Hi Lin, our hot-pot customers can't hire enough runners, and they want something guests will film. So: a life-size waitress figure that drives itself from the kitchen to the tables, holds out a tray and goes back when a guest sends it. It follows the magnetic strip already on their floors, 30 to 50 mm wide, and stops at the coded floor cards. Adult height, but under 1.8 m because of the lamps. It needn't gesture. No cables or machinery on show from the front.

The tray takes 10 kg: a table stove 310 by 270 mm with a 250 mm pot on it, and a 118 mm rice bowl alongside. Its rim should be 0.8 to 1.1 m above the floor. Soup gets spilt, and it must not run into anything electrical. Guests lean on trays, so with the full load on, 200 N down on the front edge must neither bend anything for good nor tip the robot. Aisles narrow to 700 mm, and it has to turn round inside a 1.1 m circle. Floors are level tile with joints up to 2 mm high. I want at least 0.5 m/s loaded, a stop within 0.3 m when someone hits the stop button, and five hours on a charge. Staff must be able to wheel it away by hand, and two people to lift it, so under 60 kg.

We'll make about 150 a year, and each should cost us no more than 3,000 dollars in parts and labour. We build catering equipment in small batches. We have nobody to laminate fibreglass, and no money for moulds that only pay back over thousands of parts.

## Design

**A heavy tray far ahead of a narrow base**

The hard part is balance. Stove and bowl side by side need 310 + 118 = 428 mm, so the tray is 464 by 364 mm outside, with a flat floor 448 wide. It has to clear the figure's body, which puts its centre 287 mm ahead of the body's axis and its front edge at 469. A guest's 200 N then acts at about 462. A round base can't grow to match: in a 700 mm aisle I want some 50 mm a side for wander, so the skirt is 592 mm across.

For the drive I weigh a steered front wheel with a fixed rear axle against two driven wheels on one line. With a rear axle 150 mm behind the body's axis, the tray's corner sweeps a circle of 1.32 m, which is too much. With two driven wheels 50 mm ahead of the axis, the robot turns about their midpoint and the corner sweeps 0.95 m. It also needs no steering gear. Four swivel casters carry the rest. They stand as far out as they can swing: 215 mm to the kingpin plus 58 of swing gives 273, inside a hem of 276.

The battery settles the balance. Two 12 V, 22 Ah lead-acid blocks weigh 12.4 kg and sit low, 154 mm behind the axis. I budget 43 kg for the robot, but the pieces as drawn add up to nearer 49, so I use 49. With 10 kg on the tray that is 582 N, acting 38 mm ahead of the axis. The front casters touch the floor 173 mm ahead when trailing, and the sprung drive wheels lift 158 N of the weight. The rear casters then leave the floor at (582 × 135 − 158 × 123) / 289 = 205 N of lean. A 4 kg lithium pack in the same place would leave about 110 N. Lead-acid is cheaper too, so it wins twice.

Four ball rollers hang 4 mm clear of the floor, two 256 mm ahead and one 263 to each side. The front pair catches a harder push after 4/83 rad, or 2.8 degrees. An aluminium strut ties each one up to the middle deck.

**Keeping two wheels on a tiled floor**

If the drive wheels were rigid among four casters, a 2 mm joint could lift one off. So each sits on a 3 mm steel swing arm, bent to a U, with 6.5 mm of travel each way. The spring gives 39 N at 120 mm from the pivot, against the wheel's 75: 62 N, and the unit's own weight makes it about 79 N on the tyre.

Rolling at 3% of the weight takes 17 N, and pulling away at 0.3 m/s² takes 18, so each 100 mm wheel needs 0.9 N m. I buy 24 V gearmotors rated 1.57 N m, 3.6 at the current limit, at 122 rpm, which is 0.64 m/s. The front casters carry about 267 N. A 2 mm edge under a 75 mm wheel takes 0.34 of that, or 91 N. The motors can push 144 N. At a friction of 0.6, the tyres' 158 N of load would grip only 95 N. But each arm's pivot lies 75 mm ahead of its wheel's axle and 50 above the floor, so driving adds two thirds of the push to that load, and the grip rises to about 158 N.

The wheel overhangs its bearings, so I don't hang it on the gearbox. A 12 mm C45 axle runs in two 6001 bearings, 16 mm apart, in a turned aluminium housing. The outer one sees 79 × 43/16 = 212 N, little for its size. A jaw coupling joins axle and gearbox, and the seats for both their pilots are bored in line after the arm is bent.

When the stop button is pressed or power fails, a relay puts each motor across a 4.7 ohm resistor. A holding brake would add cost that level floors don't need. A freewheel switch opens the resistors and the stop chain, so that staff can wheel the robot but it can't drive.

**A waitress who is mostly frame**

The shells could carry the load or hide a frame. Thin plastic over a 166 mm waist is a poor beam, so the frame carries everything. Pillars join three steel decks. Above them, four 20 mm square posts rise through the waist to a 30 mm shoulder bar. Load and lean make 98 × 287 + 200 × 462 = 120 N m, which is about 1,370 N in each post, or 13 MPa. One large tube would also do, but four posts leave the middle open for the looms and let them branch out to the back.

The arms are the tray's brackets. Each has a core of 20 by 2 mm steel tube, bent once at the elbow. Its weakest section is at the tray's rear screws, where holes cut the top and bottom walls: 42 N m gives about 100 MPa against 235. If the guest leans on a corner, one arm can take nearly all of it, and sees up to 190. Two dowels 72 mm apart set each arm's angle, and so level the tray.

Under the tray lies a welded frame of aluminium tubes with a 1.5 mm plate bonded on top. Neither plate nor tray has a hole. The plate is also the lid of the sensor box, and a sponge seal closes between them. Screws through the tray would be simpler, but each one would be a leak.

**Shells for 150 a year**

Injection moulds are out and so is laminating. Open shapes are vacuum formed in ABS: skirt and torso in halves, the hatch and the tray. Their tools are cheap, but they ask for draft, 2 degrees on torso and tray, and for strips behind the seams where the halves lap. Closed shapes such as head, neck, forearms, shoulders and elbows are rotomoulded in PA6 with 3 mm walls. Such mouldings stray by about 1%, so the visor has 1.2 mm of play all round and lies on foam tape. The upper arms are simple tapers, turned from ABS tube. Frame plates are laser cut and bent, which needs no tools of their own.

**Eyes, wires and access**

A magnetic sensor and a card reader hang 25 mm above the floor on aluminium brackets, which leave the strip's field alone. Four ultrasonic heads look ahead from the sensor box. A touch key on the tray's left side lets a guest send the robot back. Its lead crosses a 36 mm gap to the box, inside a white sponge cover that is open at the back, so that spills drain. Screen, stop button and switches are bought and sit on the figure's back. The heavy motor and battery leads stay in the base. The looms climb between the posts, up the hollow neck post and down the left arm. The tray's loom leaves the left hand behind the box, hangs in a drip loop and plugs into a sealed socket.

I build the drives first, then the base, top deck and body frame. Skirt, battery and hatch follow, then shoulder bar, arms and torso. The tray unit is made on the bench, lowered into slots in the forearms and held by four M6 screws from below. The head goes on last, and is screwed down through a hole that the crest covers. In service, the rear hatch passes the battery blocks and reaches breaker and fuses. The torso's back half unscrews to bare the looms.

**Check against the brief**

- Payload and tray: met for strength, with the stove and bowl fitting and the rim at 958 mm, within 800 to 1,100. Heat isn't shown: under a 0.5 mm steel liner the tray is ABS, which softens from about 90 °C, so the stove needs a shield with an air gap, sized from its measured heat. The nose should drop about 4 mm under 10 kg, an estimate to be tested.
- 200 N lean, loaded: met for tipping, though the robot may rock. The rear casters lift at 205 N with the load centred, and at about 196 with it 25 mm further forward. The front rollers then catch it, and it takes about 300 N to go over, even at the tray's corner. For strength, the tray frame's welds are to be tested with the lean at a corner. The nose dips by an estimated 13 mm.
- Height: met, 1,608 mm of 1,800.
- Aisle: met, about 595 mm over the seam screws, so 52 a side in 700.
- Turning: met, 0.95 m of 1.1.
- Speed: met, 0.64 m/s against 0.5.
- 2 mm joints: to be tested. From a standstill, 91 N and the rolling drag take 108 of the motors' 144 N, but the tyres slip below a friction of 108/(158 + 72) = 0.47, as a wet floor may have, so the front casters must be larger.
- Stopping: to be tested. I estimate 0.2 m, a mean of 1.0 m/s². The resistors brake hardest at the start, and the rear casters would lift at 1.85, so the test must cover that peak too, and a wet floor, as braking unloads the tyres.
- Five hours: to be tested. At 70 W it uses 350 of 528 Wh, a 20-hour rating; in five hours a new pair gives about 450 and an aged one 360, which the test must use.
- Mass: met, about 49 kg of 60.
- Wheeling by hand: to be tested; I estimate 22 N with the freewheel switch turned. Starting against a 2 mm joint adds 91, which at the shoulders would tip it loaded, so the front rollers must first be moved further ahead.
- Strip and cards: to be tested on a customer's floor.
- Nothing on show from the front: met for cables. From low down, from a seat or from across the room, a short piece of the touch key's lead would show beside the sensor box. Its cover is 26 mm high against the 17 of the lead's gland, and is cut a little longer than the gap, so that it closes on box and key. Under the hem, 30 mm up, wheels and rollers still show, so it needs a brush strip.
- Spills: to be tested. Tray and plate have no hole, but the box's seal and the touch key beside the left rim must prove themselves. The key's face only clips on, so a sealed key must replace it.
- Cost: not costed. Lead-acid blocks, formed shells, cut sheet and a figure without motors serve it, but parts, labour and tools must still be priced against 3,000 dollars.

The weak spots are mine. Pushed forward at the shoulders with its front casters blocked, the loaded robot rocks at 52 N and goes over at about 98, so staff should push it at the waist. Guests won't know that, and a slanting push needs less still, so the front rollers must stand further ahead and wider apart under a longer skirt, though that may cost reach over the table. In a full sideways tip, one roller rated 500 N could briefly carry all 582. Leaning 300 N on the tray's corner puts about 600 on one front roller. All four need a rating above that, with the shock of landing worked out and added. And nothing senses low obstacles or looks behind, so it only drives forward. A small child could still be run into, ahead or as it turns, so sensors low round the skirt and in the sensor box's sides must stop it before skirt or tray touches anyone.

The model below has none of these changes yet, and release waits for them all.

design.py (build123d, millimetres) builds the pieces and their assembly, and ends with product, the parts list, where each made piece names the folder of its shop programs. Its other words: bodies: what moves as one, the first standing still; joins: how the copies of a body hold; joints: a tree, each at 0 in the pose drawn; stops: copies that meet at the end of a range; couples: gears, screws, belts and cables; rolls: how it runs on the floor; springs: their two ends; cables: drawn only; order: each copy with the way it comes from, and how far; show: about six seconds of the product at work; along: threaded on before the wire is fixed; bends: pressed aside as the other moves; carries: the load of its use; yearly: how many are made in a year; spec: the ratings, loads, sizes and flows of such a product; drives: what moves each axis; tools: tool points with their payload. Part 1 of 4:

FILE: design.py
"""Restaurant waitress robot: a fixed figure with a tray, on a tape-guided base with two sprung drive wheels."""
import math
from bisect import bisect
from functools import cache
from itertools import accumulate

from build123d import *


# The robot faces -y; its left hand is at +x. The shells have their origin on the floor under the figure's axis.
# Skirt and torso are formed in halves, which lap on strips behind their seams and unscrew to bare the frame
WALL = 3
SEAM = 0.3  # play between shells
BOND = 0.1  # glue line
TRIM = 0.5  # by which a formed half runs on past its seam
THIN, SHEET, PLATE, M8_PLATE = 2, 3, 6, 8  # stock thicknesses; a bend's inner radius is one thickness, unless it is named
CLEAR = {3: 3.4, 4: 4.5, 5: 5.5, 6: 6.6, 8: 9, 12: 13.5}  # clearance holes, ISO 273 medium
CLINCH_HOLE, RIVET_NUT_D = 6.4, 6  # for an M5 self-clinching nut and an M4 rivet nut


def corners(x, y):
    return [(x, y), (-x, y), (-x, -y), (x, -y)]


def circle_of(radius, *angles):
    return [(radius * math.cos(math.radians(a)), radius * math.sin(math.radians(a))) for a in angles]


# ---- Skirt: (radius, height) from the hem's step up to the waist
HEM_Z, HEM_R, HEM_STEP_Z, HEM_BLEND, HEM_SCREW_Z = 30, 279, 60, 8, 45
WAIST_Z, WAIST_R = 820, 83
SKIRT_LINE = [(291, 76), (296, 150), (285, 260), (250, 400), (201, 520), (140, 640), (104, 720), (87, 775), (WAIST_R + 0.2, 805), (WAIST_R, WAIST_Z)]
HEM_ANGLES, SKIRT_SCREW_Z = (20, 90, 160, 200, 270, 340), 811
STRIP_W, STRIP_LEAN, STRIP_ENDS, STRIP_SCREW_Y, STRIP_SCREW_ZS = 36, 17, (10, 715), 9, (180, 400, 620)  # the seam strip, along its leaning chord
HATCH_W, HATCH_H, HATCH_Z, HATCH_CORNER, HATCH_PLAY = 204, 312, 248, 20, 1
HATCH_LAP, HATCH_LEDGE, HATCH_SCREW_X, HATCH_SCREW_ZS = 12, (16, 12), 94, (130, 366)  # the frame's lap on the skirt, and its ledge at the sides and ends
DISH_W, DISH_H, DISH_Y, DISH_Z, DISH_EDGE = 56, 36, 243, 338, 8
SOCKET_D, STOP_D, POWER_D = 16, 22, 19  # panel holes: GX16 socket, IEC 60947-5-1 stop button and selector, vandal-proof button

# ---- Torso: (height, half width, ahead of the axis, behind it, fullness in front, fullness behind)
TORSO = [(800, WAIST_R, WAIST_R, WAIST_R, 2, 2), (850, WAIST_R, WAIST_R, WAIST_R, 2, 2), (890, 89, 86, 87, 2.05, 2.2), (940, 103, 92, 94, 2.1, 2.5),
         (990, 120, 105, 100, 2.2, 2.8), (1030, 136, 121, 103, 2.3, 2.8), (1058, 153, 132, 104, 2.3, 2.7), (1086, 186, 138, 104, 1.95, 2.2),
         (1110, 201, 137, 104, 1.8, 2), (1135, 204, 132, 104, 1.8, 2), (1160, 199, 122, 103, 1.85, 2.05), (1184, 186, 108, 99, 2.05, 2.2),
         (1210, 167, 89, 89, 2.2, 2.3), (1235, 147, 70, 77, 2.3, 2.3), (1252, 128, 56, 68, 2.3, 2.3), (1262, 113, 47, 61, 2.3, 2.3)]
TORSO_DRAFT = 2
SOCKET_X, COLLAR_Z, COLLAR_SLOPE = 186, 1250, 27  # the closed top of the torso falls toward the neckline from a ridge over the axis
COLLAR_HOLE = 36  # for the neck post, under the neck
LAP_AHEAD, LAP_BEHIND, LAP_PLAY, FLANK_ZS, YOKE_Z, YOKE_AHEAD = 18, 48, 0.2, (850, 1072), 1192, 32  # strips behind the torso's seam
LAP_SCREW_Y, LAP_SCREW_ZS = 38, (890, 1020, 1208)
BACK_Y, BACK_SCREW_X, WAIST_SCREW_Z = 84, 110, 833
SCREEN_Z, SCREEN_W, SCREEN_H, SCREEN_RIM, SCREEN_DEPTH = 1112, 176, 104, 14, 28  # 7 inch touch panel
SCREEN_SCREWS = corners(70, 60)
STOP_Z, POWER_Z, FREEWHEEL_Z = 1005, 955, 905

# ---- Neck: (height, half width, ahead of the axis, behind it, fullness)
NECK_R, NECK_FOOT_Z, NECK_TOP_Z = 51, 1190, 1344  # the foot as moulded; it is trimmed to lie on the torso
NECK = [(NECK_FOOT_Z, 160, 98, 81, 2.3), (1203, 156, 88, 76, 2.3), (1220, 146, 77, 70, 2.3), (1237, 126, 67, 63, 2.25), (1255, 89, 59, 57, 2.1),
        (1270, 61, 54, 53, 2), (1284, 52, NECK_R, NECK_R, 2), (1300, NECK_R, NECK_R, NECK_R, 2), (NECK_TOP_Z, NECK_R, NECK_R, NECK_R, 2)]
NECK_SCREWS, NECK_BORE = circle_of(25, 90, 210, 330), 20

# ---- Head: (ahead of the axis, half width, chin, crown, fullness); the back of the head is a ball
HEAD_R, HEAD_Z = 125, 1478
HEAD_FRONT = [(25, 124, 1354, 1601, 2.05), (55, 121, 1358, 1594, 2.2), (85, 114, 1367, 1580, 2.5), (108, 106, 1376, 1566, 3), (124, 100, 1380, 1554, 3.6), (139, 95, 1384, 1546, 4.1)]
THROAT = [(NECK_R, NECK_TOP_Z), (56, 1362), (72, 1382)]  # (radius, height) of the blend from neck to head
FACE_Y, FACE_R, FACE_EDGE = 133, 320, 8
VISOR_W, VISOR_H, VISOR_CORNER, VISOR_Z, VISOR_T, VISOR_LEDGE = 180, 144, 42, 1467, 3, 6
EAR_X, EAR_Z, EAR_EDGE = 144, 1483, 4
EAR = [(72, 92), (52, 120), (45, EAR_X)]  # (radius, from the middle of the head)
EAR_CAP_D, EAR_CAP_T, EAR_PEG_D = 80, 3, 12
EAR_RING_D, EAR_RING_W, EAR_RING_DEPTH = 66, 3, 1.5
CREST_W, CREST_T, CREST_Z, CREST_AHEAD = 108, 4.5, 1558, 122
CREST_BEHIND = 94
CROWN_HOLE, CROWN_HOLE_Y, CREST_SCREW_ANGLES = (84, 120, 20), -25, (24, 40)  # the matrix and its board pass this hole
MATRIX_W, MATRIX_H, MATRIX_T, MATRIX_Y, DOT = 128, 64, 12, -122, 4  # 32 x 16 dots
MASK_T, VISOR_TAPE_T, VISOR_PLAY = 0.5, 1, 1.2  # foam tape and play take up the 1% by which a rotomoulding strays
MATRIX_BOSS, MATRIX_SCREWS = 8, corners(56, 25)
HEAD_SPACER = 55
BRACKET_Z = NECK_TOP_Z + WALL + HEAD_SPACER
BRACKET_Y = MATRIX_Y + MATRIX_T + MATRIX_BOSS

# ---- Arms
ARM_X, SHOULDER_Z, ELBOW_Z = 211, 1133, 888
BALL_R, SLEEVE_R, SLEEVE_Z = 57, 39, 1071
UPPER_ARM_R, LOWER_ARM_R, ARM_BORE, SPIGOT = 36, 32, 54, 4
TOP_SPIGOT_D, LOW_SPIGOT_D, DISC_SEAT = 62, 59, 55
TOP_SPIGOT, BEAD, SLEEVE_GAP = 6, 0.7, 1.2  # the shoulder snaps over the bead, and covers the arm's screws
KNUCKLE_R, ELBOW_R, ELBOW_UP, ELBOW_AHEAD = 37, 35, 41, 64
# forearm and hand: (ahead of the axis, inner x, outer x, underside, top, fullness)
FOREARM = [(ELBOW_AHEAD, 179, 243, 856, 920, 2), (110, 178, 237, 858, 917, 2), (160, 174, 228, 860, 915, 2), (190, 168, 223, 864, 914, 2.1),
           (215, 161, 222, 870, 914, 2.4), (232, 160, 219, 875, 913, 2.6), (243, 164, 213, 877, 911, 2.4), (249, 169, 207, 880, 908, 2.3)]
CORE, CORE_WALL, TUBE_CORNER, CORE_X, CORE_BEND, CORE_END_Y = 20, 2, 3, 205, 60, -180
ARM_SCREW_PITCH, CARRIER_SCREW_YS, KEY_ACCESS = 24, (-124, -164), 13
ARM_DOWEL_D, ARM_DOWEL_Z, ARM_DOWEL_SEAT, ARM_DOWEL_HOLE = 6, 36, 5.98, 6.05  # ISO 2338 pins above and below the screws clock each arm, and so level the tray
CORE_HOLES = {8: CLEAR[8], 6: 7}  # the carrier's screws have the coarse clearance
HEAD_WAY = {8: 13.5, 6: 11}  # holes that let a cap screw's head through the core's near wall
LOOM_PLUG_D, LOOM_PLUG_L, LOOM_AXIS = 10, 28, 8  # M8 circular plug, IEC 61076-2-104; it passes every hole on the way from the shoulder to the hand
WRIST_WAY, WRIST_HOLE = (161, -215, 888), 13  # in the left hand's inner side; a split grommet closes it round the loom
WRIST_GROMMET_D, WRIST_BEAD_D, WRIST_GROMMET_LIP, LOOM_D = 17, 14, 1.5, 5  # its flange outside, and its bead inside
DISC_WAY, DISC_NOTCH = 19.5, 12

# ---- Tray, its carrier and the sensor box
TRAY_W, TRAY_D, TRAY_H, TRAY_Y, TRAY_WALL = 464, 364, 34, -287, 3.7
TRAY_DRAFT, TRAY_CORNER, TRAY_EDGE, LINER_T = 2, 12, 7, 0.5
LINER_NOTCH = 24  # for a finger, in the rear edge
# The carrier is a flat frame of aluminium tubes: a bar across both arm cores, two rails, and a beam inside the box's front.
# Its plate, which has no holes, bears the tray's floor and is the lid of the box
CARRIER_Z, CARRIER_H, CARRIER_WALL = ELBOW_Z + CORE / 2, 20, 2
CARRIER_BAR_W, CARRIER_BAR_Y, CARRIER_BAR_HALF, CARRIER_PLAY = 60, sum(CARRIER_SCREW_YS) / 2, CORE_X + CORE / 2, 2
CARRIER_RAIL_W, CARRIER_RAIL_X, CARRIER_BEAM_Y, CARRIER_BEAM_HALF = 30, 140, -396, 195
CARRIER_RAIL_YS = (CARRIER_BEAM_Y + CARRIER_H / 2, CARRIER_BAR_Y - CARRIER_BAR_W / 2)
CARRIER_BLOCK, CARRIER_BLOCK_CORNER = (CORE, 55, 15), 1  # bonded into each end of the bar, it keeps the tube square and takes the screws
CARRIER_PLATE, CARRIER_PLATE_T, TRAY_FOAM_T = (420, 328), 1.5, 4
CARRIER_PLATE_Y = CARRIER_BAR_Y + (CARRIER_BAR_W - CARRIER_PLATE[1]) / 2
CARRIER_TOP = CARRIER_Z + CARRIER_H
TRAY_Z = CARRIER_TOP + CARRIER_PLATE_T + TRAY_FOAM_T
BOX_W, BOX_D, BOX_Y, BOX_T, BOX_SPACER = 404, 158, -334, 1.5, 70
SEAL_T, SEAL_GAP, SEAL_W, SEAL_LIP = 3, 2, 4.5, 4  # on the box's rim, squeezed by a third
BOX_Z = CARRIER_Z - BOX_SPACER - BOX_T
BOX_H = CARRIER_TOP - SEAL_GAP - BOX_Z
BEAM_SPACER_X, RAIL_SPACER_Y = 88, -272
BOX_SPACERS = [(s * x, y - BOX_Y) for x, y in ((BEAM_SPACER_X, CARRIER_BEAM_Y), (CARRIER_RAIL_X, RAIL_SPACER_Y)) for s in (1, -1)]
BOX_SOCKET_X, BOX_SOCKET_Z, GLAND_D = 95, 862, 12  # the loom's socket and the exit key's gland are both M12 x 1.5
SONAR_XS, SONAR_Z, SONAR_D, SONAR_HOLE = [(k - 1.5) * 88 for k in range(4)], 874, 25, 22
SPEAKER_X, SPEAKER_D, SPEAKER_SCREWS, GRILLE_PITCH = 148, 50, [(0, 30), (0, -30)], 7
MODULE_YS, MODULE_SCREWS = (-28, 36), [(32, 0), (-32, 0)]  # sonar controller and voice module
SIDE_PLATE_W, SIDE_PLATE_H, SIDE_PLATE_T, SIDE_PLATE_Y, SIDE_PLATE_RISE, SIDE_PLATE_RAMP = 110, 42, 8, -358, 17, 20
EXIT_KEY, EXIT_KEY_T, EXIT_FACE_T, EXIT_SCREW_PITCH = 86, 14, 4, 60  # 86-type surface key: its base is screwed on from the front, by two holes on the centre line
EXIT_KEY_DROP, EXIT_FLOOR, EXIT_LEAD_Z, KEY_INSERT_D, KEY_INSERT_L = 23, 3, 898, 5, 6
LEAD_COVER = (26, 18, 36.7)  # outside, hollow, length; it is squeezed by up to 0.9 between sensor box and exit key

# ---- Chassis
# Lower and upper pillars stand in one line beside the casters, and the two upper decks have folded edges.
DECK_Z, DECK_R, TAB_W, TAB_ROOT = 100, 268, 20, 50
PILLAR_D, LOWER_PILLAR, UPPER_PILLAR, PILLARS, STUD_L, TOMMY_HOLE = 14, 200, 120, corners(95, 146), 30, 5.2
MIDDLE_Z = DECK_Z + SHEET + LOWER_PILLAR
MIDDLE_TOP = MIDDLE_Z + THIN
TOP_Z = MIDDLE_TOP + UPPER_PILLAR
MIDDLE_DECK, TOP_DECK, DECK_EDGE = (350, 336), (224, 328), 18  # outside sizes; how far the edges hang below the sheet
GROMMET_HOLE, GROMMET_BORE = 28, 22
FRONT_WAY, SIGNAL_WAY, TAPE_WAY = (0, -185), (0, -2), (110, -55)
POST, POST_WALL, POSTS = 20, 1.5, corners(28, 22)
FOOT_SCREWS, FOOT_HOLLOW, SHOULDER_SCREWS, LOOM_HOLE = corners(65, 50), 40, corners(52, 27), 24
BAR, BAR_WALL = 30, 2
BAR_HALF = CORE_X - CORE / 2 - M8_PLATE
POST_Z0, POST_Z1 = TOP_Z + SHEET + PLATE, SHOULDER_Z - BAR / 2 - PLATE - M8_PLATE
WAIST_PLATE_Z, WAIST_TAB_W = 797, 16
NECK_TUBE, NECK_TUBE_WALL, NECK_FLANGE_D = 28, 2, 70
NECK_POST = NECK_TOP_Z - WALL - PLATE - SHOULDER_Z - BAR / 2
BACK_SPACER_D, BACK_SPACER = 12, BACK_Y - WALL + BAR / 2 - BAR_WALL  # it goes through the bar's rear wall

# ---- Drive unit, drawn as the left one; both wheels trail their pivots, so that driving and braking load them alike
AXLE_Y = -50  # ahead of the figure's axis, where the springs lift least against the tray's overhang
TRACK, WHEEL_D, WHEEL_W, RIM_D, AXLE_D, KEY, KEY_L = 420, 100, 30, 80, 12, 4, 20  # key: DIN 6885 A 4 x 4 x 20
AXLE_Z, WHEEL_X = WHEEL_D / 2, TRACK / 2 - WHEEL_W / 2
MOTOR_X, CHEEK_X, WEB_Z, WEB_YS = 123, 181, 80, (-40, 67)  # outer faces of the swing arm's cheeks, underside of its web
MID_X = (MOTOR_X + CHEEK_X) / 2
PIVOT_Y, PIVOT_D, BUSH_D, BUSH_L, BUSH_FLANGE, BLOCK_L, BLOCK_W, BLOCK_SCREW_X = -75, 10, 14, 12, 1.5, 48.6, 28, 9.5
DOWEL_D, DOWEL_L, DOWEL_X, DOWEL_DEPTH, DOWEL_SEAT, DOWEL_HOLE = 4, 12, 19.5, 9, 3.98, 4.1  # ISO 2338 pins set the pivot square to the deck
GEARBOX_D, GEARBOX_L, MOTOR_D, MOTOR_L, ENCODER_L, MOTOR_PILOT, MOTOR_SHAFT, RATIO = 42, 46, 45, 56, 14, 25, 8, 49
MOTOR_SCREWS, HOUSING_SCREWS = circle_of(17.5, 45, 135, 225, 315), circle_of(27, 30, 150, 210, 330)
PILOT_PLAY = 0.04  # the cheeks are bored H7 in line after bending; this comes off the pilots of gearbox and housing
CHEEK_SPACER_D, CHEEK_SPACER = 10, CHEEK_X - MOTOR_X - 2 * SHEET  # four of them, on the housing's screws, hold the cheeks parallel
BEARING_D, BEARING_W, BEARING_GAP = 28, 8, 8  # 6001-2RS
SEAT_D, JOURNAL_D = BEARING_D + 0.02, AXLE_D + 0.01  # H7 and k6: the bearings are pressed on the axle, and slide into the housing with it
HOUSING_X, HOUSING_D, HOUSING_LIP, FLANGE_D, FLANGE_T = 160, 40, 3, 66, 6
BORE_CLIP_T, BORE_CLIP_D, SHAFT_CLIP_T, SHAFT_CLIP_D, CLIP_PLAY = 1.2, 29.4, 1, 11.5, 0.1  # DIN 472 28 and DIN 471 12, and their grooves
BEARING_XS = (HOUSING_X + HOUSING_LIP, HOUSING_X + HOUSING_LIP + BEARING_W + BEARING_GAP)
COLLAR_X, COLLAR_D = BEARING_XS[1] + BEARING_W, 16
HOUSING_L = COLLAR_X + 4.5 - HOUSING_X
COUPLING_X, COUPLING_D, COUPLING_L, AXLE_X, SET_SCREW_XS, FLAT = 131, 25, 28, 146, (137, 152), 1
SPRING_Y, SPRING_D, SPRING_WIRE, SPRING_COILS, SPRING_FITTED, SPRING_FREE = 45, 30, 2.2, 8, 80, 108  # 39 N as fitted, 79 N on the tyre
DROOP, BUMP, GUIDE_D, GUIDE_L, GUIDE_SLOT = 5, 5, 8, 45, (18, 12.5)  # degrees down and up, 6.5 mm each at the wheel; the slot takes up about 2 mm of stray each way
BUMP_D, BUMP_H, BUMP_GAP = 20, 16, 10  # ISO 10069 elastomer spring; the gap is set on a flat floor by the two nuts of the post, 5 mm either way
PAD_D, PAD_T, PAD_WASHER_T = 24, 3, 2
SPRING_POST_D, SPRING_POST_Z, SPRING_SHANK_D = SPRING_D, WEB_Z + SHEET + BUMP_GAP + BUMP_H, 16
POST_THREAD, POST_THREAD_SPARE, POST_RELIEF = 12, 7, (9.5, 3)  # M12 x 1.5, running on past each nut; its relief's diameter and width
THIN_NUT = (18, POST_THREAD, 6)  # ISO 4035 M12: across flats, bore, height

# ---- Casters, floor sensors and battery
# The casters stand as far out as their swing inside the hem allows.
CASTERS = corners(112, 184)[:2] + corners(95, 193)[2:]
CASTER_D, CASTER_W, CASTER_H, TRAIL, CASTER_PLATE, CASTER_T, CASTER_HOLES = 75, 24, DECK_Z, 20, 60, 2, corners(22.5, 22.5)
# Anti-tip rollers hang just clear of the floor inside the hem, ahead of the casters and outside the drive wheels. They catch a push, and roll on under it.
# A strut carries each one's load up to the edge of the middle deck.
STRUT_REACH, STRUT_W, STRUT_FOOT, STRUT_ANGLE, STRUT_SCREW_Z = 88, 20, (10, 16), 68, MIDDLE_Z - 10.5  # its foot, outside and inside the screw
FRONT_ROLLER_X, SIDE_ROLLER_Y = 58, 10
STRUT_TOPS = [((s * FRONT_ROLLER_X, -MIDDLE_DECK[1] / 2, STRUT_SCREW_Z), (0, -1, 0)) for s in (1, -1)] + [((s * MIDDLE_DECK[0] / 2, SIDE_ROLLER_Y, STRUT_SCREW_Z), (s, 0, 0)) for s in (1, -1)]
ROLLERS = [(x + u * STRUT_REACH, y + v * STRUT_REACH) for (x, y, _), (u, v, _) in STRUT_TOPS]
ROLLER_GAP, ROLLER_D, ROLLER_H, ROLLER_BALL, ROLLER_STUD, ROLLER_POST_D, ROLLER_LUG = 4, 24, 21, 15, 12, 16, 11
ROLLER_POST = DECK_Z - ROLLER_GAP - ROLLER_H
SENSOR_Y, SENSOR_Z, SENSOR_SCREW_X, SENSOR_FOOT_Y, SENSOR_BRACKET_W = 231, 36, 25, 213, 80
CARD_FOOT_Y, TAPE_SENSOR, CARD_READER = -156, (90, 22, 22), (90, 22, 60)
CELL_W, CELL_L, CELL_H, CELL_Y, CELL_WALL, FOAM_T, FOAM_GAP = 77, 181, 167, 154, 50, 3, 2
CELL_Z = DECK_Z + SHEET + THIN
END_W, END_FOOT, END_LIP, END_SCREWS, END_SLOT = 90, 24, 24, [(15, 14), (-15, 14)], 9.5
BATTERY_STOP_H = 140
TERMINALS, TERMINAL_H = [(s * (CELL_W / 2 - 12), CELL_L / 2 - 12) for s in (1, -1)], 6  # M5 posts in the corners of one end, which faces the hatch
LUG_W, LUG_T = 12, 2

# ---- Boards and rail: size, screw holes, sockets
BOARD_T, STANDOFF_H, STANDOFF_HOLE = 1.6, 8, 4.2
MAIN_BOARD, MAIN_AT, MAIN_HOLES = (150, 90), (0, -72), corners(70, 40) + [(0, 25), (0, -40)]
MAIN_SOCKETS = {"right drive": (-52, 38), "card": (-33, 38), "screen": (-16.5, 38), "eyes": (-1, 38), "tray": (13, 38), "stop": (27, 38), "charge": (36.5, 38),
                "left drive": (52, 38), "power": (-55, -37), "relay": (-22, -38), "tape": (54, -38)}
DRIVER_BOARD, DRIVER_X, DRIVER_Y, DRIVER_HOLES = (76, 92), 126, 52, corners(34, 42)
DRIVER_SOCKETS = {"power": (-26, -22), "motor": (-24, 19), "encoder": (-19, -40), "signal": (12, -40), "freewheel": (29.5, 21)}
EYE_BOARD, EYE_HOLES, EYE_SOCKETS = (80, 50), corners(36, 21), {"loom": (-20, -19), "matrix": (0, 16)}
RAIL_Y, RAIL_L, RAIL_W, RAIL_H, RAIL_SCREW_X = 120, 176, 35, 7.5, 60  # EN 60715 top-hat rail, within reach through the hatch
RAIL_UNITS = {"Minus terminal": (-63, 22, 42), "Battery socket": (-40, 20, 42), "Breaker": (-19, 18, 70), "Charge fuse": (1, 18, 62), "Charge diode": (18, 12, 62),
              "Fuse holder": (35, 18, 62), "Motor relay": (60, 28, 66), "Hatch terminal": (80.5, 12, 42)}  # x, width, height
BATTERY_PLUG, HATCH_PLUG = (18, 24, 22), (11, 24, 22)
STOVE_AT, STOVE, POT_D, BOWL_AT, BOWL_D = (-55, -312), (310, 270, 90), 250, (163, -305), 118

# name: standard, thread, length. Screws that clamp only metal and have no lock nut, and the set screws, get medium threadlocker.
# It cracks ABS, so screws through shells and key come with a dry nylon patch, and are tightened to 0.3 N m (M4) or 0.6 N m (M5): 13 MPa under the head.
SCREWS = {"Caster screw": ("ISO7380", 6, 16), "Pillar screw": ("ISO7380", 8, 16), "Roller screw": ("ISO7380", 8, 20), "Strut screw": ("ISO7380", 5, 10), "Block screw": ("ISO4762", 6, 16),
          "Motor screw": ("ISO4762", 4, 10), "Housing screw": ("ISO4762", 5, 20), "Cheek screw": ("ISO4762", 5, 12), "Wheel screw": ("ISO4762", 5, 12), "Bracket screw": ("ISO7380", 5, 16),
          "Sensor screw": ("ISO7380", 4, 10), "Battery screw": ("ISO4762", 5, 10), "Board screw": ("ISO7380", 3, 6), "Rail screw": ("ISO7380", 5, 12),
          "Foot screw": ("ISO4762", 8, 20), "Skirt screw": ("ISO7380", 5, 10), "Hatch screw": ("ISO7380", 4, 10), "Shoulder screw": ("ISO4762", 8, 16),
          "Arm screw": ("ISO4762", 8, 10), "Spacer screw": ("ISO4762", 5, 12), "Torso screw": ("ISO7380", 5, 10), "Screen screw": ("ISO7380", 4, 16),
          "Carrier screw": ("ISO4762", 6, 16), "Box screw": ("ISO7380", 4, 10), "Module screw": ("ISO7380", 3, 6),
          "Key screw": ("ISO7380", 4, 8), "Head screw": ("ISO4762", 5, 8), "Matrix screw": ("ISO7380", 3, 6), "Crest screw": ("ISO7380", 4, 12),
          "Seam screw": ("ISO7380", 4, 10), "Lap screw": ("ISO7380", 4, 10), "Terminal screw": ("ISO4762", 5, 10)}

ON_FLOOR = (Align.CENTER, Align.CENTER, Align.MIN)
HANGING = (Align.CENTER, Align.CENTER, Align.MAX)
AHEAD = Plane.XZ  # its normal is -y
UP, DOWN, LEFT, RIGHT, FRONT, BACK = (0, 0, 1), (0, 0, -1), (1, 0, 0), (-1, 0, 0), (0, -1, 0), (0, 1, 0)


# ======================================================================== helpers
def at(point, way=UP, x=None):
    """A place whose z points along way."""
    return Location(Plane(point, x_dir=x or (BACK if abs(way[0]) > 0.99 else Vector(LEFT) - Vector(way) * Vector(way).X), z_dir=way))


def brick(x0, x1, y0, y1, z0, z1):
    return Solid.make_box(x1 - x0, y1 - y0, z1 - z0, Plane((x0, y0, z0)))


def rod(d, start, way, length):
    return Solid.make_cylinder(d / 2, length, Plane(start, z_dir=way))


def half_section(points):
    """The face to revolve about z, from (radius, z) corners."""
    return Face(Wire.make_polygon([(r, 0, z) for r, z in points]))


def inset(edge, depth, count):
    """Points along a sketch edge, moved to its left."""
    return [edge @ (k / (count - 1)) + (edge % (k / (count - 1))).rotate(Axis.Z, 90) * depth for k in range(count)]


def fold(t, width, reach, sign=1, radius=None):
    """A square bend and its flange, on the edge x = 0 of a sheet from z = 0 to t: up (1) to z = reach, or down (-1) to z = -reach."""
    r = radius or t
    middle = t / 2 + sign * (r + t / 2)
    with BuildPart() as bend:
        with BuildSketch(Plane.XZ):
            with Locations((0, middle)):
                Circle(r + t)
                Circle(r, mode=Mode.SUBTRACT)
                Rectangle(r + t, r + t, align=(Align.MIN, Align.MAX if sign > 0 else Align.MIN), mode=Mode.INTERSECT)
            with Locations((r + t / 2, (middle + sign * reach) / 2)):
                Rectangle(t, reach - sign * middle)
        extrude(amount=width / 2, both=True)
    return bend.part


def between(rows):
    """The row at any station, on curves that pass through the given rows and never overshoot them."""
    stations = [r[0] for r in rows]
    rates = [[(v - u) / (b[0] - a[0]) for u, v in zip(a, b)] for a, b in zip(rows, rows[1:])]
    slopes = [rates[0], *([2 * p * q / (p + q) if p * q > 0 else 0 for p, q in zip(a, b)] for a, b in zip(rates, rates[1:])), rates[-1]]

    @cache
    def row(s):
        k = min(max(bisect(stations, s) - 1, 0), len(rows) - 2)
        h = stations[k + 1] - stations[k]
        t = (s - stations[k]) / h
        return [(1 + 2 * t) * (1 - t) ** 2 * a + t * (1 - t) ** 2 * h * p + t * t * (3 - 2 * t) * b + t * t * (t - 1) * h * q
                for a, b, p, q in zip(rows[k], rows[k + 1], slopes[k], slopes[k + 1])]
    return row


def lofted(rows, wall=0.0, half=False, draft=0, at=Plane.XY, count=30, short=(0, 0)):
    """A smooth solid through rows (station, u0, u1, v0, v1, fullness); fullness 2 is an ellipse, 4 nearly square.
    wall moves the surface inward along its normal; half gives only the side from v0 to v1, leaning in by draft;
    short trims the two ends."""
    row = between(rows)

    def spot(s, turn):
        _, u0, u1, v0, v1, n = row(s)
        c, r = math.cos(turn), math.sin(turn)
        size = (abs(c) ** n + abs(r) ** n) ** (1 / n)
        v = (v1 - v0) * r / size if half else (v1 - v0) / 2 * r / size
        lean = math.tan(math.radians(draft)) * abs(v)
        return Vector((u0 + u1) / 2 + ((u1 - u0) / 2 - lean) * c / size, (v0 if half else (v0 + v1) / 2) + v, s)

    def sunk(s, turn):
        normal = (spot(s, turn + 1e-3) - spot(s, turn - 1e-3 * (turn > 0))).cross(spot(s + 0.2, turn) - spot(s - 0.2, turn))
        return spot(s, turn) - normal.normalized() * wall * math.copysign(1, rows[1][4] - rows[1][3])

    fine = [rows[0][0] + (rows[-1][0] - rows[0][0]) * (1 - math.cos(k * math.pi / 160)) / 2 for k in range(161)]
    turns = [min(k * math.pi / 20, math.pi - 1e-3) for k in range(21)] if half else [k * math.pi / 14 for k in range(28)]
    lines = [[sunk(s, t) if wall else spot(s, t) for s in fine] for t in turns]
    first, last = max(rows[0][0] + short[0], *(line[0].Z for line in lines)), min(rows[-1][0] - short[1], *(line[-1].Z for line in lines))
    stations = [[p.Z for p in line] for line in lines]

    def section(s):
        spans = [min(max(bisect(zs, s), 1), len(zs) - 1) for zs in stations]
        return [line[k - 1] + (line[k] - line[k - 1]) * ((s - zs[k - 1]) / (zs[k] - zs[k - 1])) for line, zs, k in zip(lines, stations, spans)]

    steps = [first + (last - first) * (1 - math.cos(k * math.pi / 100)) / 2 for k in range(101)]
    sections = [section(s) for s in steps]
    run = [0, *accumulate(max((q - p).length for p, q in zip(a, b)) for a, b in zip(sections, sections[1:]))]
    wires = []
    for i in range(count):  # sections at even steps along the surface
        goal = run[-1] * i / (count - 1)
        k = min(bisect(run, goal), 100)
        s = steps[k - 1] + (steps[k] - steps[k - 1]) * (goal - run[k - 1]) / (run[k] - run[k - 1])
        points = section(s)
        if half:  # a room reaches past the parting, so that a half shell is the one body less the other
            foot = row(s)[3] - math.copysign(1, rows[1][4] - rows[1][3]) * bool(wall)
            points[0].Y = points[-1].Y = foot
            edges = [Edge.make_spline(points, parameters=list(range(21))), Edge.make_line(points[-1], points[0])]
        else:
            edges = [Edge.make_spline(points, periodic=True, parameters=list(range(29)))]
        wires.append(at * Wire(edges))
    return Solid.make_loft(wires)


# ======================================================================== the skin's solids
BELL = Edge.make_spline([Vector(p) for p in SKIRT_LINE], tangents=[Vector(0.14, 1), Vector(0, 1)])


def on_skirt(z, x=None, y=None):
    """(point, outward way) on the bell at a height: on its back at x, or on its left side at y."""
    u = 0.5
    for _ in range(20):
        u += (z - (BELL @ u).Y) / BELL.length
    r, rise = (BELL @ u).X, BELL % u
    x, y = (math.sqrt(r * r - y * y), y) if x is None else (x, math.sqrt(r * r - x * x))
    return (x, y, z), (rise.Y * x / r, rise.Y * y / r, -rise.X)


@cache
def skirt_body(sunk=0.0, beyond=0.0):
    """The bell, its surface moved inward by sunk and its ends run on by beyond."""
    bell = inset(BELL, sunk, 25)
    top, hem = WAIST_Z - SEAM + beyond, HEM_Z - beyond
    with BuildPart() as body:
        with BuildSketch(Plane.XZ) as outline:
            with BuildLine():
                Spline((bell[0].X, bell[0].Y + 0.2 * sunk), *bell[1:-1], (bell[-1].X, WAIST_Z - SEAM))
                Polyline((bell[-1].X, WAIST_Z - SEAM), *[(bell[-1].X, top)] * bool(beyond), (0, top), (0, hem), (HEM_R - sunk, hem), (HEM_R - sunk, HEM_STEP_Z + sunk / 3), (bell[0].X, bell[0].Y + 0.2 * sunk))
            make_face()
            fillet(outline.vertices().sort_by_distance((HEM_R, HEM_STEP_Z))[0], HEM_BLEND + sunk)
            fillet(outline.vertices().sort_by_distance(bell[0])[0], 2 * HEM_BLEND - sunk)
        revolve(axis=Axis.Z)
    return body.part


def hatch_prism(play=0.0):
    with BuildPart() as prism:
        with BuildSketch(AHEAD.offset(-200)), Locations((0, HATCH_Z)):
            RectangleRounded(HATCH_W - 2 * play, HATCH_H - 2 * play, HATCH_CORNER - play)
        extrude(amount=-120)
    return prism.part


def dish(grown=0.0):
    """The hatch's hollow, with sides at 45 degrees."""
    with BuildPart() as hollow:
        for rise in (0, 50):
            with BuildSketch(AHEAD.offset(grown - DISH_Y - rise)), Locations((0, DISH_Z)):
                more = rise + grown * math.tan(math.radians(22.5))
                RectangleRounded(DISH_W + 2 * more, DISH_H + 2 * more, 10 + more)
        loft(ruled=True)
    return hollow.part


@cache
def torso_body(side, wall=0.0):
    """The front (-1) or back (1) half of the torso, as it is formed."""
    rows = [(z, -w, w, -side * TRIM, *((-front, n_front) if side < 0 else (back, n_back))) for z, w, front, back, n_front, n_back in TORSO]
    return lofted(rows, wall, half=True, draft=TORSO_DRAFT, count=44)


def on_back(y, z):
    """(point, outward way) on the left side of the torso's back half."""
    def spot(y, z):
        _, w, _, back, _, n = between(TORSO)(z)
        return Vector((w - (y + TRIM) * math.tan(math.radians(TORSO_DRAFT))) * (1 - ((y + TRIM) / (back + TRIM)) ** n) ** (1 / n), y, z)
    return tuple(spot(y, z)), tuple((spot(y + 0.5, z) - spot(y - 0.5, z)).cross(spot(y, z + 0.5) - spot(y, z - 0.5)).normalized())


def collar_top(side, sunk=0.0):
    """The plane of the torso's top, ahead of the ridge (-1) or behind it (1)."""
    fall = math.radians(COLLAR_SLOPE if side < 0 else TORSO_DRAFT)
    return Plane((0, 0, COLLAR_Z), x_dir=LEFT, z_dir=(0, side * math.sin(fall), math.cos(fall))).offset(-sunk)


def under_collar(sunk=0.0):
    """All that lies below the torso's top."""
    with BuildPart() as below:
        add(brick(-250, 250, -200, 200, 700, 1400))
        for side in (1, -1):
            split(bisect_by=collar_top(side, sunk), keep=Keep.BOTTOM)
    return below.part


@cache
def neck_body(wall=0.0):
    return lofted([(z, -w, w, -front, back, n) for z, w, front, back, n in NECK], wall, short=(0, wall))


@cache
def skull(wall=0.0):
    ball = [(-HEAD_R * math.cos(a), -(r := HEAD_R * math.sin(a)), r, HEAD_Z - r, HEAD_Z + r, 2) for a in map(math.radians, (3, 6, 10, 15, 21, 28, 36, 45, 55, 66, 78, 90))]
    return lofted(ball + [(s, -w, w, z0, z1, n) for s, w, z0, z1, n in HEAD_FRONT], wall, at=AHEAD, count=28)


def face_barrel(sunk=0.0):
    """The upright barrel on which face and visor lie."""
    return rod(2 * (FACE_R - sunk), (0, FACE_R - FACE_Y, HEAD_Z - 200), UP, 400)


def visor_prism(grown=0.0):
    with BuildPart() as prism:
        with BuildSketch(AHEAD.offset(FACE_Y - 35)), Locations((0, VISOR_Z)):
            RectangleRounded(VISOR_W + 2 * grown, VISOR_H + 2 * grown, VISOR_CORNER + grown)
        extrude(amount=50)
    return prism.part


def flare(line, wall, edge=0):
    """A boss about z with a hollow blend, from its root to its flat end; wall moves its surface inward."""
    way = math.copysign(1, line[2][1] - line[0][1])
    root, middle, tip = inset(Edge.make_three_point_arc(*line), wall * way, 3)
    with BuildPart() as boss:
        with BuildSketch(Plane.XZ) as outline:
            with BuildLine():
                ThreePointArc(root, middle, (tip.X, line[2][1] - wall * way))
                Polyline((tip.X, line[2][1] - wall * way), (0, line[2][1] - wall * way), (0, root.Y), root)
            make_face()
            if edge > wall:
                fillet(outline.vertices().sort_by_distance((tip.X, tip.Y))[0], edge - wall)
        revolve(axis=Axis.Z)
    return boss.part


def rebate(wall=0.0):
    """The visor's seat in the face, or with wall, the seat and the wall behind it."""
    with BuildPart() as seat:
        add(visor_prism(VISOR_PLAY + 1.03 * wall) - face_barrel(VISOR_T + MASK_T + VISOR_TAPE_T + wall))
        if wall:
            fillet(seat.faces().filter_by(GeomType.CYLINDER).sort_by(SortBy.AREA)[-1].edges(), wall)
    return seat.part


@cache
def head_body(wall=0.0):
    with BuildPart() as head:
        add(skull(wall))
        add(face_barrel(wall), mode=Mode.INTERSECT)
        fillet(head.faces().filter_by(GeomType.CYLINDER).edges(), FACE_EDGE - wall)
        add(flare(THROAT[::-1], wall))
        for way in (LEFT, RIGHT):
            add(at((0, 0, EAR_Z), way) * flare(EAR, wall, EAR_EDGE))
        add(rebate(wall), mode=Mode.SUBTRACT)
    return head.part


def shoulder_body(wall=0.0, inner=0.0):
    """The puffed sleeve about its own centre, cut flat at inner on the torso's side."""
    drop = SHOULDER_Z - SLEEVE_Z
    bulge = ((BALL_R - SLEEVE_R) ** 2 + drop ** 2) / (2 * (BALL_R - SLEEVE_R))
    hem = (BALL_R - bulge + math.sqrt((bulge - wall) ** 2 - (drop - wall) ** 2), wall - drop)
    with BuildPart() as ball:
        with BuildSketch(Plane.XZ):
            with BuildLine():
                RadiusArc(hem, (BALL_R - wall, 0), wall - bulge)
                RadiusArc((BALL_R - wall, 0), (0, BALL_R - wall), wall - BALL_R)
                Polyline((0, BALL_R - wall), (0, hem[1]), hem)
            make_face()
        revolve(axis=Axis.Z)
        split(bisect_by=Plane.YZ.offset(inner))
    return ball.part


def elbow_body(wall=0.0):
    with BuildPart() as knuckle:
        Sphere(KNUCKLE_R - wall, rotation=(0, 90, 45))
        add([rod(2 * (ELBOW_R - wall), (0, 0, 0), UP, ELBOW_UP - wall), rod(2 * (ELBOW_R - wall) - 1, (0, 0, 0), FRONT, ELBOW_AHEAD - BOND - wall)])
        if wall:
            fillet(knuckle.edges().filter_by(GeomType.BSPLINE), wall)
    return knuckle.part


@cache
def forearm_body(wall=0.0):
    return lofted(FOREARM, wall, at=AHEAD, count=22, short=(wall, wall))


def tray_body(wall=0.0, beyond=0.0):
    lean = math.tan(math.radians(TRAY_DRAFT))
    with BuildPart() as tub:
        for z in (wall, TRAY_H + beyond):
            less = wall + (TRAY_H - z) * lean
            with BuildSketch(Plane.XY.offset(z)):
                RectangleRounded(TRAY_W - 2 * less, TRAY_D - 2 * less, TRAY_CORNER - less)
        loft(ruled=True)
        fillet(tub.edges().group_by(Axis.Z)[0], TRAY_EDGE - wall)
    return tub.part


def hem_holes(side):
    """(point, outward way) of the hem's screws in the front (-1) or back (1) half."""
    return [((HEM_R * c, HEM_R * s, HEM_SCREW_Z), (c, s, 0)) for c, s in circle_of(1, *HEM_ANGLES) if s * side > 0]


def skirt_screws(side):
    """(hole, point, outward way); the wider hole at the waist takes up the tolerance of the frame's height."""
    return [(CLEAR[5], *hole) for hole in hem_holes(side)] + [(CLEAR[6], (0, side * (WAIST_R + 0.4), SKIRT_SCREW_Z), (0, side, 0))]


def both_sides(holes):
    return [tuple((s * x, y, z) for x, y, z in hole) for s in (1, -1) for hole in holes]


SEAM_HOLES = both_sides([on_skirt(z, y=STRIP_SCREW_Y) for z in STRIP_SCREW_ZS])
HATCH_HOLES = both_sides([on_skirt(z, x=HATCH_SCREW_X) for z in HATCH_SCREW_ZS])
LAP_HOLES = both_sides([on_back(LAP_SCREW_Y, z) for z in LAP_SCREW_ZS])


def crest_holes(above=0.0):
    return [((0, (HEAD_R + above) * s, HEAD_Z + (HEAD_R + above) * c), (0, s, c)) for c, s in circle_of(1, *CREST_SCREW_ANGLES)]


def bores(d, holes, depth=12):
    return [rod(d, Vector(point) + Vector(way) * 3, -Vector(way), depth) for point, way in holes]


# ======================================================================== shells
def skirt_half(side):
    with BuildPart() as half:
        add(skirt_body())
        add(skirt_body(WALL, 2), mode=Mode.SUBTRACT)
        split(bisect_by=Plane((0, side * SEAM / 2, 0), z_dir=(0, side, 0)))
        add([bore for d, *hole in skirt_screws(side) for bore in bores(d, [hole])], mode=Mode.SUBTRACT)
    return half.part


def make_skirt_front():
    return skirt_half(-1)


def make_skirt_back():
    half, lap = skirt_half(1), brick(-400, 400, 0, STRIP_W / 2, 0, WAIST_Z)
    with BuildPart() as back:
        add(half)
        add([hatch_prism(), lap], mode=Mode.SUBTRACT)
        add((half & lap) - bores(CLEAR[4], SEAM_HOLES))  # the edges that lap the seam strips
    return back.part


STRIP_AT = Rot(0, -STRIP_LEAN, 0) * at((0, 0, 0), LEFT, UP)  # the left strip's place: x up along its chord, z outward
STRIP_HOLES = [(tuple((place := STRIP_AT.inverse() * at(point, way) * Pos(0, 0, -WALL - BOND)).position), tuple(place.z_axis.direction))
               for point, way in (on_skirt(z, y=s * STRIP_SCREW_Y) for s in (1, -1) for z in STRIP_SCREW_ZS)]


def make_seam_strip():
    """Bonded behind the front half's edge; the back half laps it and is screwed to it. Its two rows of holes suit it to either side"""
    with BuildPart() as strip:
        add(STRIP_AT.inverse() * skirt_body(WALL + BOND))
        add(brick(*STRIP_ENDS, -STRIP_W / 2, STRIP_W / 2, 200, 400), mode=Mode.INTERSECT)
        add(STRIP_AT.inverse() * skirt_body(2 * WALL + BOND), mode=Mode.SUBTRACT)
        add(bores(RIVET_NUT_D, STRIP_HOLES), mode=Mode.SUBTRACT)
    return strip.part


def hatch_window():
    with BuildSketch() as window, Locations((0, HATCH_Z)):
        RectangleRounded(HATCH_W - 2 * HATCH_LEDGE[0], HATCH_H - 2 * HATCH_LEDGE[1], HATCH_CORNER - 8)
    return window.sketch


def make_hatch_frame():
    """Bonded behind the opening; the hatch lies on its ledge"""
    x, z = HATCH_W / 2 + HATCH_LAP, HATCH_H / 2 + HATCH_LAP
    with BuildPart() as frame:
        add(skirt_body(WALL + BOND))
        add(brick(-x, x, 100, 400, HATCH_Z - z, HATCH_Z + z), mode=Mode.INTERSECT)
        add(skirt_body(2 * WALL + BOND), mode=Mode.SUBTRACT)
        extrude(AHEAD * hatch_window(), amount=400, dir=BACK, mode=Mode.SUBTRACT)
        add(bores(RIVET_NUT_D, HATCH_HOLES, 15), mode=Mode.SUBTRACT)
    return frame.part


def hatch_body(sunk=0.0):
    """The bell with the hatch's hollow, its mouth rounded."""
    with BuildPart() as body:
        add(skirt_body(sunk, 2).rotate(Axis.Z, -90))
        add(dish(sunk), mode=Mode.SUBTRACT)
        fillet(body.faces().sort_by(SortBy.AREA)[-1].inner_wires()[0].edges(), DISH_EDGE - sunk)
    return body.part


def make_service_hatch():
    with BuildPart() as hatch:
        add(hatch_body())
        add(hatch_prism(HATCH_PLAY), mode=Mode.INTERSECT)
        add(hatch_body(WALL), mode=Mode.SUBTRACT)
        with BuildSketch(AHEAD.offset(-DISH_Y)), Locations((0, DISH_Z)):
            Circle(SOCKET_D / 2 + 0.1)
        extrude(amount=2 * WALL, mode=Mode.SUBTRACT)
        add(bores(CLEAR[4], HATCH_HOLES), mode=Mode.SUBTRACT)
    return hatch.part


def torso_solid(side, wall=0.0):
    """A half with its closed top, and at the back its flat for the screen."""
    with BuildPart() as half:
        add(torso_body(side, wall))
        split(bisect_by=collar_top(side, wall), keep=Keep.BOTTOM)
        if side > 0:
            split(bisect_by=AHEAD.offset(wall - BACK_Y))
    return half.part


def torso_half(side):
    with BuildPart() as half:
        add(torso_solid(side))
        add(brick(-SOCKET_X, SOCKET_X, *sorted((side * SEAM / 2, side * 200)), WAIST_Z, COLLAR_Z + 10), mode=Mode.INTERSECT)
        add(torso_solid(side, WALL), mode=Mode.SUBTRACT)
        add(rod(COLLAR_HOLE, (0, 0, COLLAR_Z), DOWN, 30), mode=Mode.SUBTRACT)
    return half.part


def make_torso_front():
    with BuildPart() as front:
        add(torso_half(-1))
        add(bores(CLEAR[5], [((0, -WAIST_R, WAIST_SCREW_Z), FRONT)]), mode=Mode.SUBTRACT)
    return front.part


def make_torso_back():
    with BuildPart() as back:
        add(torso_half(1))
        add(bores(CLEAR[4], LAP_HOLES), mode=Mode.SUBTRACT)
        with BuildSketch(AHEAD.offset(-BACK_Y - 1)):
            with Locations((0, SCREEN_Z)):
                RectangleRounded(SCREEN_W + 2, SCREEN_H + 2, 5)
                with Locations(SCREEN_SCREWS):
                    Circle(RIVET_NUT_D / 2)
            with Locations((BACK_SCREW_X, SHOULDER_Z), (-BACK_SCREW_X, SHOULDER_Z), (0, WAIST_SCREW_Z)):
                Circle(CLEAR[5] / 2)
            for z, d in ((STOP_Z, STOP_D), (POWER_Z, POWER_D), (FREEWHEEL_Z, STOP_D)):
                with Locations((0, z)):
                    Circle(d / 2 + 0.15)
        extrude(amount=12, mode=Mode.SUBTRACT)
    return back.part


def lap_strip(x0, x1, ahead, z0, z1):
    """A piece of the band behind the torso's seam: bonded into the front half, it guides the back half and takes its screws."""
    with BuildPart() as strip:
        for side, ys, play in ((-1, (-ahead, 0), LAP_PLAY), (1, (0, LAP_BEHIND), LAP_PLAY + BOND)):
            add((torso_solid(side, WALL + play) & brick(x0, x1, *ys, z0, z1)) - torso_solid(side, 2 * WALL + play))
        add(bores(RIVET_NUT_D, LAP_HOLES, 15), mode=Mode.SUBTRACT)
    return strip.part


def make_left_flank_strip():
    return lap_strip(0, SOCKET_X, LAP_AHEAD, *FLANK_ZS)


def make_right_flank_strip():
    with BuildPart() as strip:
        add(make_left_flank_strip().mirror(Plane.YZ))
    return strip.part


def make_yoke_strip():
    with BuildPart() as yoke:
        add(lap_strip(-SOCKET_X, SOCKET_X, YOKE_AHEAD, YOKE_Z, COLLAR_Z))
        with BuildSketch(Plane.XY.offset(COLLAR_Z)), Locations((0, LAP_BEHIND / 2)):  # passes the neck post
            SlotCenterToCenter(LAP_BEHIND, COLLAR_HOLE + 2, rotation=90)
        extrude(amount=-30, mode=Mode.SUBTRACT)
    return yoke.part


def make_neck():
    """Its foot lies over the torso's top, so that spills run off outward; a bead of silicone closes the seam."""
    with BuildPart() as neck:
        add(neck_body())
        add(under_collar(-SEAM), mode=Mode.SUBTRACT)
        add(neck_body(WALL), mode=Mode.SUBTRACT)
        with Locations((0, 0, NECK_TOP_Z)):
            Hole(NECK_BORE / 2, 2 * WALL)
            with Locations(NECK_SCREWS):
                Hole(CLEAR[5] / 2, 2 * WALL)
    return neck.part


def crown_hole():
    with BuildSketch() as opening, Locations((0, CROWN_HOLE_Y)):
        RectangleRounded(*CROWN_HOLE)
    return opening.sketch


def make_head():
    with BuildPart() as head:
        add(head_body())
        add(head_body(WALL), mode=Mode.SUBTRACT)
        add(visor_prism(-VISOR_LEDGE), mode=Mode.SUBTRACT)
        extrude(Plane.XY.offset(CREST_Z) * crown_hole(), amount=HEAD_R, mode=Mode.SUBTRACT)
        add(bores(RIVET_NUT_D, crest_holes()), mode=Mode.SUBTRACT)
        add(bores(EAR_PEG_D, [((way[0] * EAR_X, 0, EAR_Z), way) for way in (LEFT, RIGHT)]), mode=Mode.SUBTRACT)
        add(bores(CLEAR[5], [((x, y, NECK_TOP_Z), DOWN) for x, y in NECK_SCREWS]) + bores(NECK_BORE, [((0, 0, NECK_TOP_Z), DOWN)]), mode=Mode.SUBTRACT)
    return head.part


def make_crest():
    """The raised band on the crown; it covers the hole through which the head is screwed down and its electrics are changed."""
    with BuildPart() as crest:
        add(skull(-BOND - CREST_T))
        add(brick(-CREST_W / 2, CREST_W / 2, -CREST_AHEAD, CREST_BEHIND, CREST_Z, 1700), mode=Mode.INTERSECT)
        add(skull(-BOND), mode=Mode.SUBTRACT)
        add(bores(CLEAR[4], crest_holes(CREST_T)), mode=Mode.SUBTRACT)
    return crest.part


def make_visor():
    """Smoked acrylic, bent hot about an upright axis."""
    skin = (face_barrel().faces().filter_by(GeomType.CYLINDER)[0] & visor_prism()).faces()[0]
    with BuildPart() as visor:
        thicken(skin, amount=-VISOR_T)
    return visor.part

def make_visor_mask():
    """Black film behind the visor, open only in front of the matrix"""
    skin = (face_barrel(VISOR_T).faces().filter_by(GeomType.CYLINDER)[0] & visor_prism(-0.5)).faces()[0]
    skin -= brick(-MATRIX_W / 2, MATRIX_W / 2, -200, 0, VISOR_Z - MATRIX_H / 2 + 2, VISOR_Z + MATRIX_H / 2 - 2)
    with BuildPart() as mask:
        thicken(skin.faces()[0], amount=-MASK_T)
    return mask.part


def make_visor_tape():
    """Adhesive foam between the mask and the head's ledge"""
    skin = (face_barrel(VISOR_T + MASK_T).faces().filter_by(GeomType.CYLINDER)[0] & visor_prism(-0.5)).faces()[0] - visor_prism(-VISOR_LEDGE)
    with BuildPart() as tape:
        thicken(skin.faces()[0], amount=-VISOR_TAPE_T)
    return tape.part


EAR_CAP_LINE = [(0, -WALL), (EAR_PEG_D / 2 - 0.6, -WALL), (EAR_PEG_D / 2 - BOND, 0.5 - WALL), (EAR_PEG_D / 2 - BOND, 0), (EAR_CAP_D / 2, 0),
                (EAR_CAP_D / 2, EAR_CAP_T - 1), (EAR_CAP_D / 2 - 2, EAR_CAP_T), (0, EAR_CAP_T)]


def make_ear_cap():
    with BuildPart() as cap:
        revolve(half_section(EAR_CAP_LINE), Axis.Z)
        with BuildSketch(Plane.XY.offset(EAR_CAP_T)):
            Circle((EAR_RING_D + EAR_RING_W) / 2)
            Circle((EAR_RING_D - EAR_RING_W) / 2, mode=Mode.SUBTRACT)
        extrude(amount=-EAR_RING_DEPTH, mode=Mode.SUBTRACT)
    return cap.part


SHOULDER_FACE = SOCKET_X + SLEEVE_GAP - ARM_X


def make_shoulder():
    with BuildPart() as ball:
        add(shoulder_body(0, SHOULDER_FACE))
        add(shoulder_body(WALL, SHOULDER_FACE - 1), mode=Mode.SUBTRACT)
        add(bores(TOP_SPIGOT_D + 2 * BOND, [((0, 0, SLEEVE_Z - SHOULDER_Z), DOWN)]), mode=Mode.SUBTRACT)
    return ball.part


UPPER_ARM_L = SLEEVE_Z - ELBOW_Z - ELBOW_UP
UPPER_ARM_LINE = [(ARM_BORE / 2, -SPIGOT), (LOW_SPIGOT_D / 2 - 0.5, -SPIGOT), (LOW_SPIGOT_D / 2, 0.5 - SPIGOT), (LOW_SPIGOT_D / 2, 0), (LOWER_ARM_R, 0),
                  (UPPER_ARM_R, UPPER_ARM_L), (TOP_SPIGOT_D / 2, UPPER_ARM_L), (TOP_SPIGOT_D / 2, UPPER_ARM_L + WALL), (TOP_SPIGOT_D / 2 + BEAD, UPPER_ARM_L + WALL + BEAD),
                  (TOP_SPIGOT_D / 2 + BEAD, UPPER_ARM_L + WALL + BEAD + 0.3), (TOP_SPIGOT_D / 2 - 0.3, UPPER_ARM_L + TOP_SPIGOT),
                  (DISC_SEAT / 2, UPPER_ARM_L + TOP_SPIGOT), (DISC_SEAT / 2, UPPER_ARM_L + TOP_SPIGOT - PLATE), (ARM_BORE / 2, UPPER_ARM_L + TOP_SPIGOT - PLATE)]


def make_upper_arm():
    with BuildPart() as arm:
        revolve(half_section(UPPER_ARM_LINE), Axis.Z)
    return arm.part


def make_elbow():
    with BuildPart() as elbow:
        add(elbow_body())
        add(elbow_body(WALL), mode=Mode.SUBTRACT)
        add(bores(LOW_SPIGOT_D + 2 * BOND, [((0, 0, ELBOW_UP), UP)], 7) + bores(DISC_SEAT, [((0, -ELBOW_AHEAD, 0), FRONT)], 7), mode=Mode.SUBTRACT)
    return elbow.part


def carrier_slot():
    """The slot in the left forearm for the carrier's cross bar, seen from above."""
    with BuildSketch() as slot:
        with Locations((CARRIER_BAR_HALF + CARRIER_PLAY, CARRIER_BAR_Y)):
            RectangleRounded(70, CARRIER_BAR_W + 2 * CARRIER_PLAY, 5, align=(Align.MAX, Align.CENTER))
    return slot.sketch


def forearm_shell():
    """On the left side."""
    with BuildPart() as arm:
        add(forearm_body())
        add(forearm_body(WALL), mode=Mode.SUBTRACT)
        extrude(Plane.XY.offset(CARRIER_Z - 1) * carrier_slot(), amount=40, mode=Mode.SUBTRACT)
        add(bores(DISC_SEAT, [((ARM_X, -ELBOW_AHEAD, ELBOW_Z), BACK)], 7), mode=Mode.SUBTRACT)
        add([rod(KEY_ACCESS, (CORE_X, y, ELBOW_Z - 10), DOWN, 30) for y in CARRIER_SCREW_YS], mode=Mode.SUBTRACT)
    return arm.part


def make_left_forearm():
    with BuildPart() as arm:
        add(forearm_shell())
        add(bores(WRIST_HOLE, [(WRIST_WAY, RIGHT)], 15), mode=Mode.SUBTRACT)
    return arm.part


def make_right_forearm():
    with BuildPart() as arm:
        add(forearm_shell().mirror(Plane.YZ))
    return arm.part


def make_arm_disc():
    """Centres the arm's shells on the steel core and passes the tray's loom with its plug"""
    with BuildPart() as disc:
        with BuildSketch():
            Circle(DISC_SEAT / 2 - BOND)
            with Locations((0, DISC_WAY + DISC_NOTCH / 2)):
                SlotCenterToCenter(DISC_NOTCH, DISC_NOTCH, rotation=90, mode=Mode.SUBTRACT)
            with Locations((CORE_X - ARM_X, 0)):
                RectangleRounded(CORE + 3 * BOND, CORE + 3 * BOND, TUBE_CORNER, mode=Mode.SUBTRACT)
        extrude(amount=PLATE)
    return disc.part


# ======================================================================== tray
def make_tray():
    """A tub without holes, so that what is spilt stays in it."""
    with BuildPart() as tray:
        add(tray_body())
        add(tray_body(TRAY_WALL, 1), mode=Mode.SUBTRACT)
    return tray.part


def make_tray_liner():
    with BuildPart() as liner:
        with BuildSketch():
            RectangleRounded(TRAY_W - 2 * TRAY_EDGE - 3, TRAY_D - 2 * TRAY_EDGE - 3, TRAY_CORNER - 4)
            with Locations((0, TRAY_D / 2 - TRAY_EDGE)):
                Circle(LINER_NOTCH / 2, mode=Mode.SUBTRACT)
        extrude(amount=LINER_T)
    return liner.part


EXIT_KEY_HOLES = [(s * EXIT_SCREW_PITCH / 2, 0) for s in (1, -1)]


def side_plate(height, holes=()):
    """The raised grip on each side of the tray, about the rim's height; its ends ramp down to the rim."""
    half = SIDE_PLATE_W / 2
    end = ((half, SIDE_PLATE_RISE - height), (half, 0), (half - SIDE_PLATE_RAMP, SIDE_PLATE_RISE))
    with BuildPart() as plate:
        with BuildSketch() as outline:
            Polygon(*[(s * x, y) for s in (1, -1) for x, y in end[::s]], align=None)
            fillet(outline.vertices().group_by(Axis.Y)[-1], 16)
            fillet(outline.vertices().filter_by(lambda v: v.Y < 1), 4)
        extrude(amount=SIDE_PLATE_T)
        for x, y in holes:
            with Locations((x, y - EXIT_KEY_DROP)):
                Hole(KEY_INSERT_D / 2)
    return plate.part


def make_side_plate():
    return side_plate(SIDE_PLATE_H)


def make_key_plate():
    """The left grip reaches down to the exit key's screws."""
    return side_plate(SIDE_PLATE_RISE + TRAY_H, EXIT_KEY_HOLES)


def carrier_tube(width):
    with BuildSketch() as tube:
        RectangleRounded(width, CARRIER_H, TUBE_CORNER)
        RectangleRounded(width - 2 * CARRIER_WALL, CARRIER_H - 2 * CARRIER_WALL, TUBE_CORNER - CARRIER_WALL, mode=Mode.SUBTRACT)
    return tube.sketch


# The tubes lie about their own axes. Their holes: (diameter, point, outward way); those for the rivet nuts also vent the rails while they are welded.
CARRIER_SCREWS = [(s * CORE_X, y) for s in (1, -1) for y in CARRIER_SCREW_YS]
CARRIER_BAR_HOLES = [(CORE_HOLES[6], (x, y - CARRIER_BAR_Y, -CARRIER_H / 2), DOWN) for x, y in CARRIER_SCREWS]
CARRIER_RAIL_HOLES = [(RIVET_NUT_D, (0, RAIL_SPACER_Y - CARRIER_RAIL_YS[0], -CARRIER_H / 2), DOWN)]
CARRIER_BEAM_HOLES = [(RIVET_NUT_D, (s * BEAM_SPACER_X, 0, -CARRIER_H / 2), DOWN) for s in (1, -1)]
CARRIER_RAIL_L = CARRIER_RAIL_YS[1] - CARRIER_RAIL_YS[0]


def one_wall(holes):
    return [bore for d, *hole in holes for bore in bores(d, [hole], 8)]


def make_carrier_bar():
    """Closed in section, it carries the tray's moment from the rails out to the arm cores."""
    with BuildPart() as bar:
        extrude(Plane.YZ * carrier_tube(CARRIER_BAR_W), amount=CARRIER_BAR_HALF, both=True)
        add(one_wall(CARRIER_BAR_HOLES), mode=Mode.SUBTRACT)
    return bar.part


def make_carrier_block():
    length, width, height = CARRIER_BLOCK
    with BuildPart() as block:
        with BuildSketch(Plane.YZ):
            RectangleRounded(width, height, CARRIER_BLOCK_CORNER)
        extrude(amount=length / 2, both=True)
        with Locations([(0, y - CARRIER_BAR_Y) for y in CARRIER_SCREW_YS]):
            Hole(3)
    return block.part


def make_carrier_rail():
    with BuildPart() as rail:
        extrude(AHEAD * carrier_tube(CARRIER_RAIL_W), amount=CARRIER_RAIL_L, dir=BACK)
        add(one_wall(CARRIER_RAIL_HOLES), mode=Mode.SUBTRACT)
    return rail.part


def make_carrier_beam():
    with BuildPart() as beam:
        extrude(Plane.YZ * carrier_tube(CARRIER_H), amount=CARRIER_BEAM_HALF, both=True)
        add(one_wall(CARRIER_BEAM_HOLES), mode=Mode.SUBTRACT)
    return beam.part


def under_tray(t):
    with BuildPart() as sheet:
        with BuildSketch():
            RectangleRounded(*CARRIER_PLATE, TRAY_CORNER)
        extrude(amount=t)
    return sheet.part
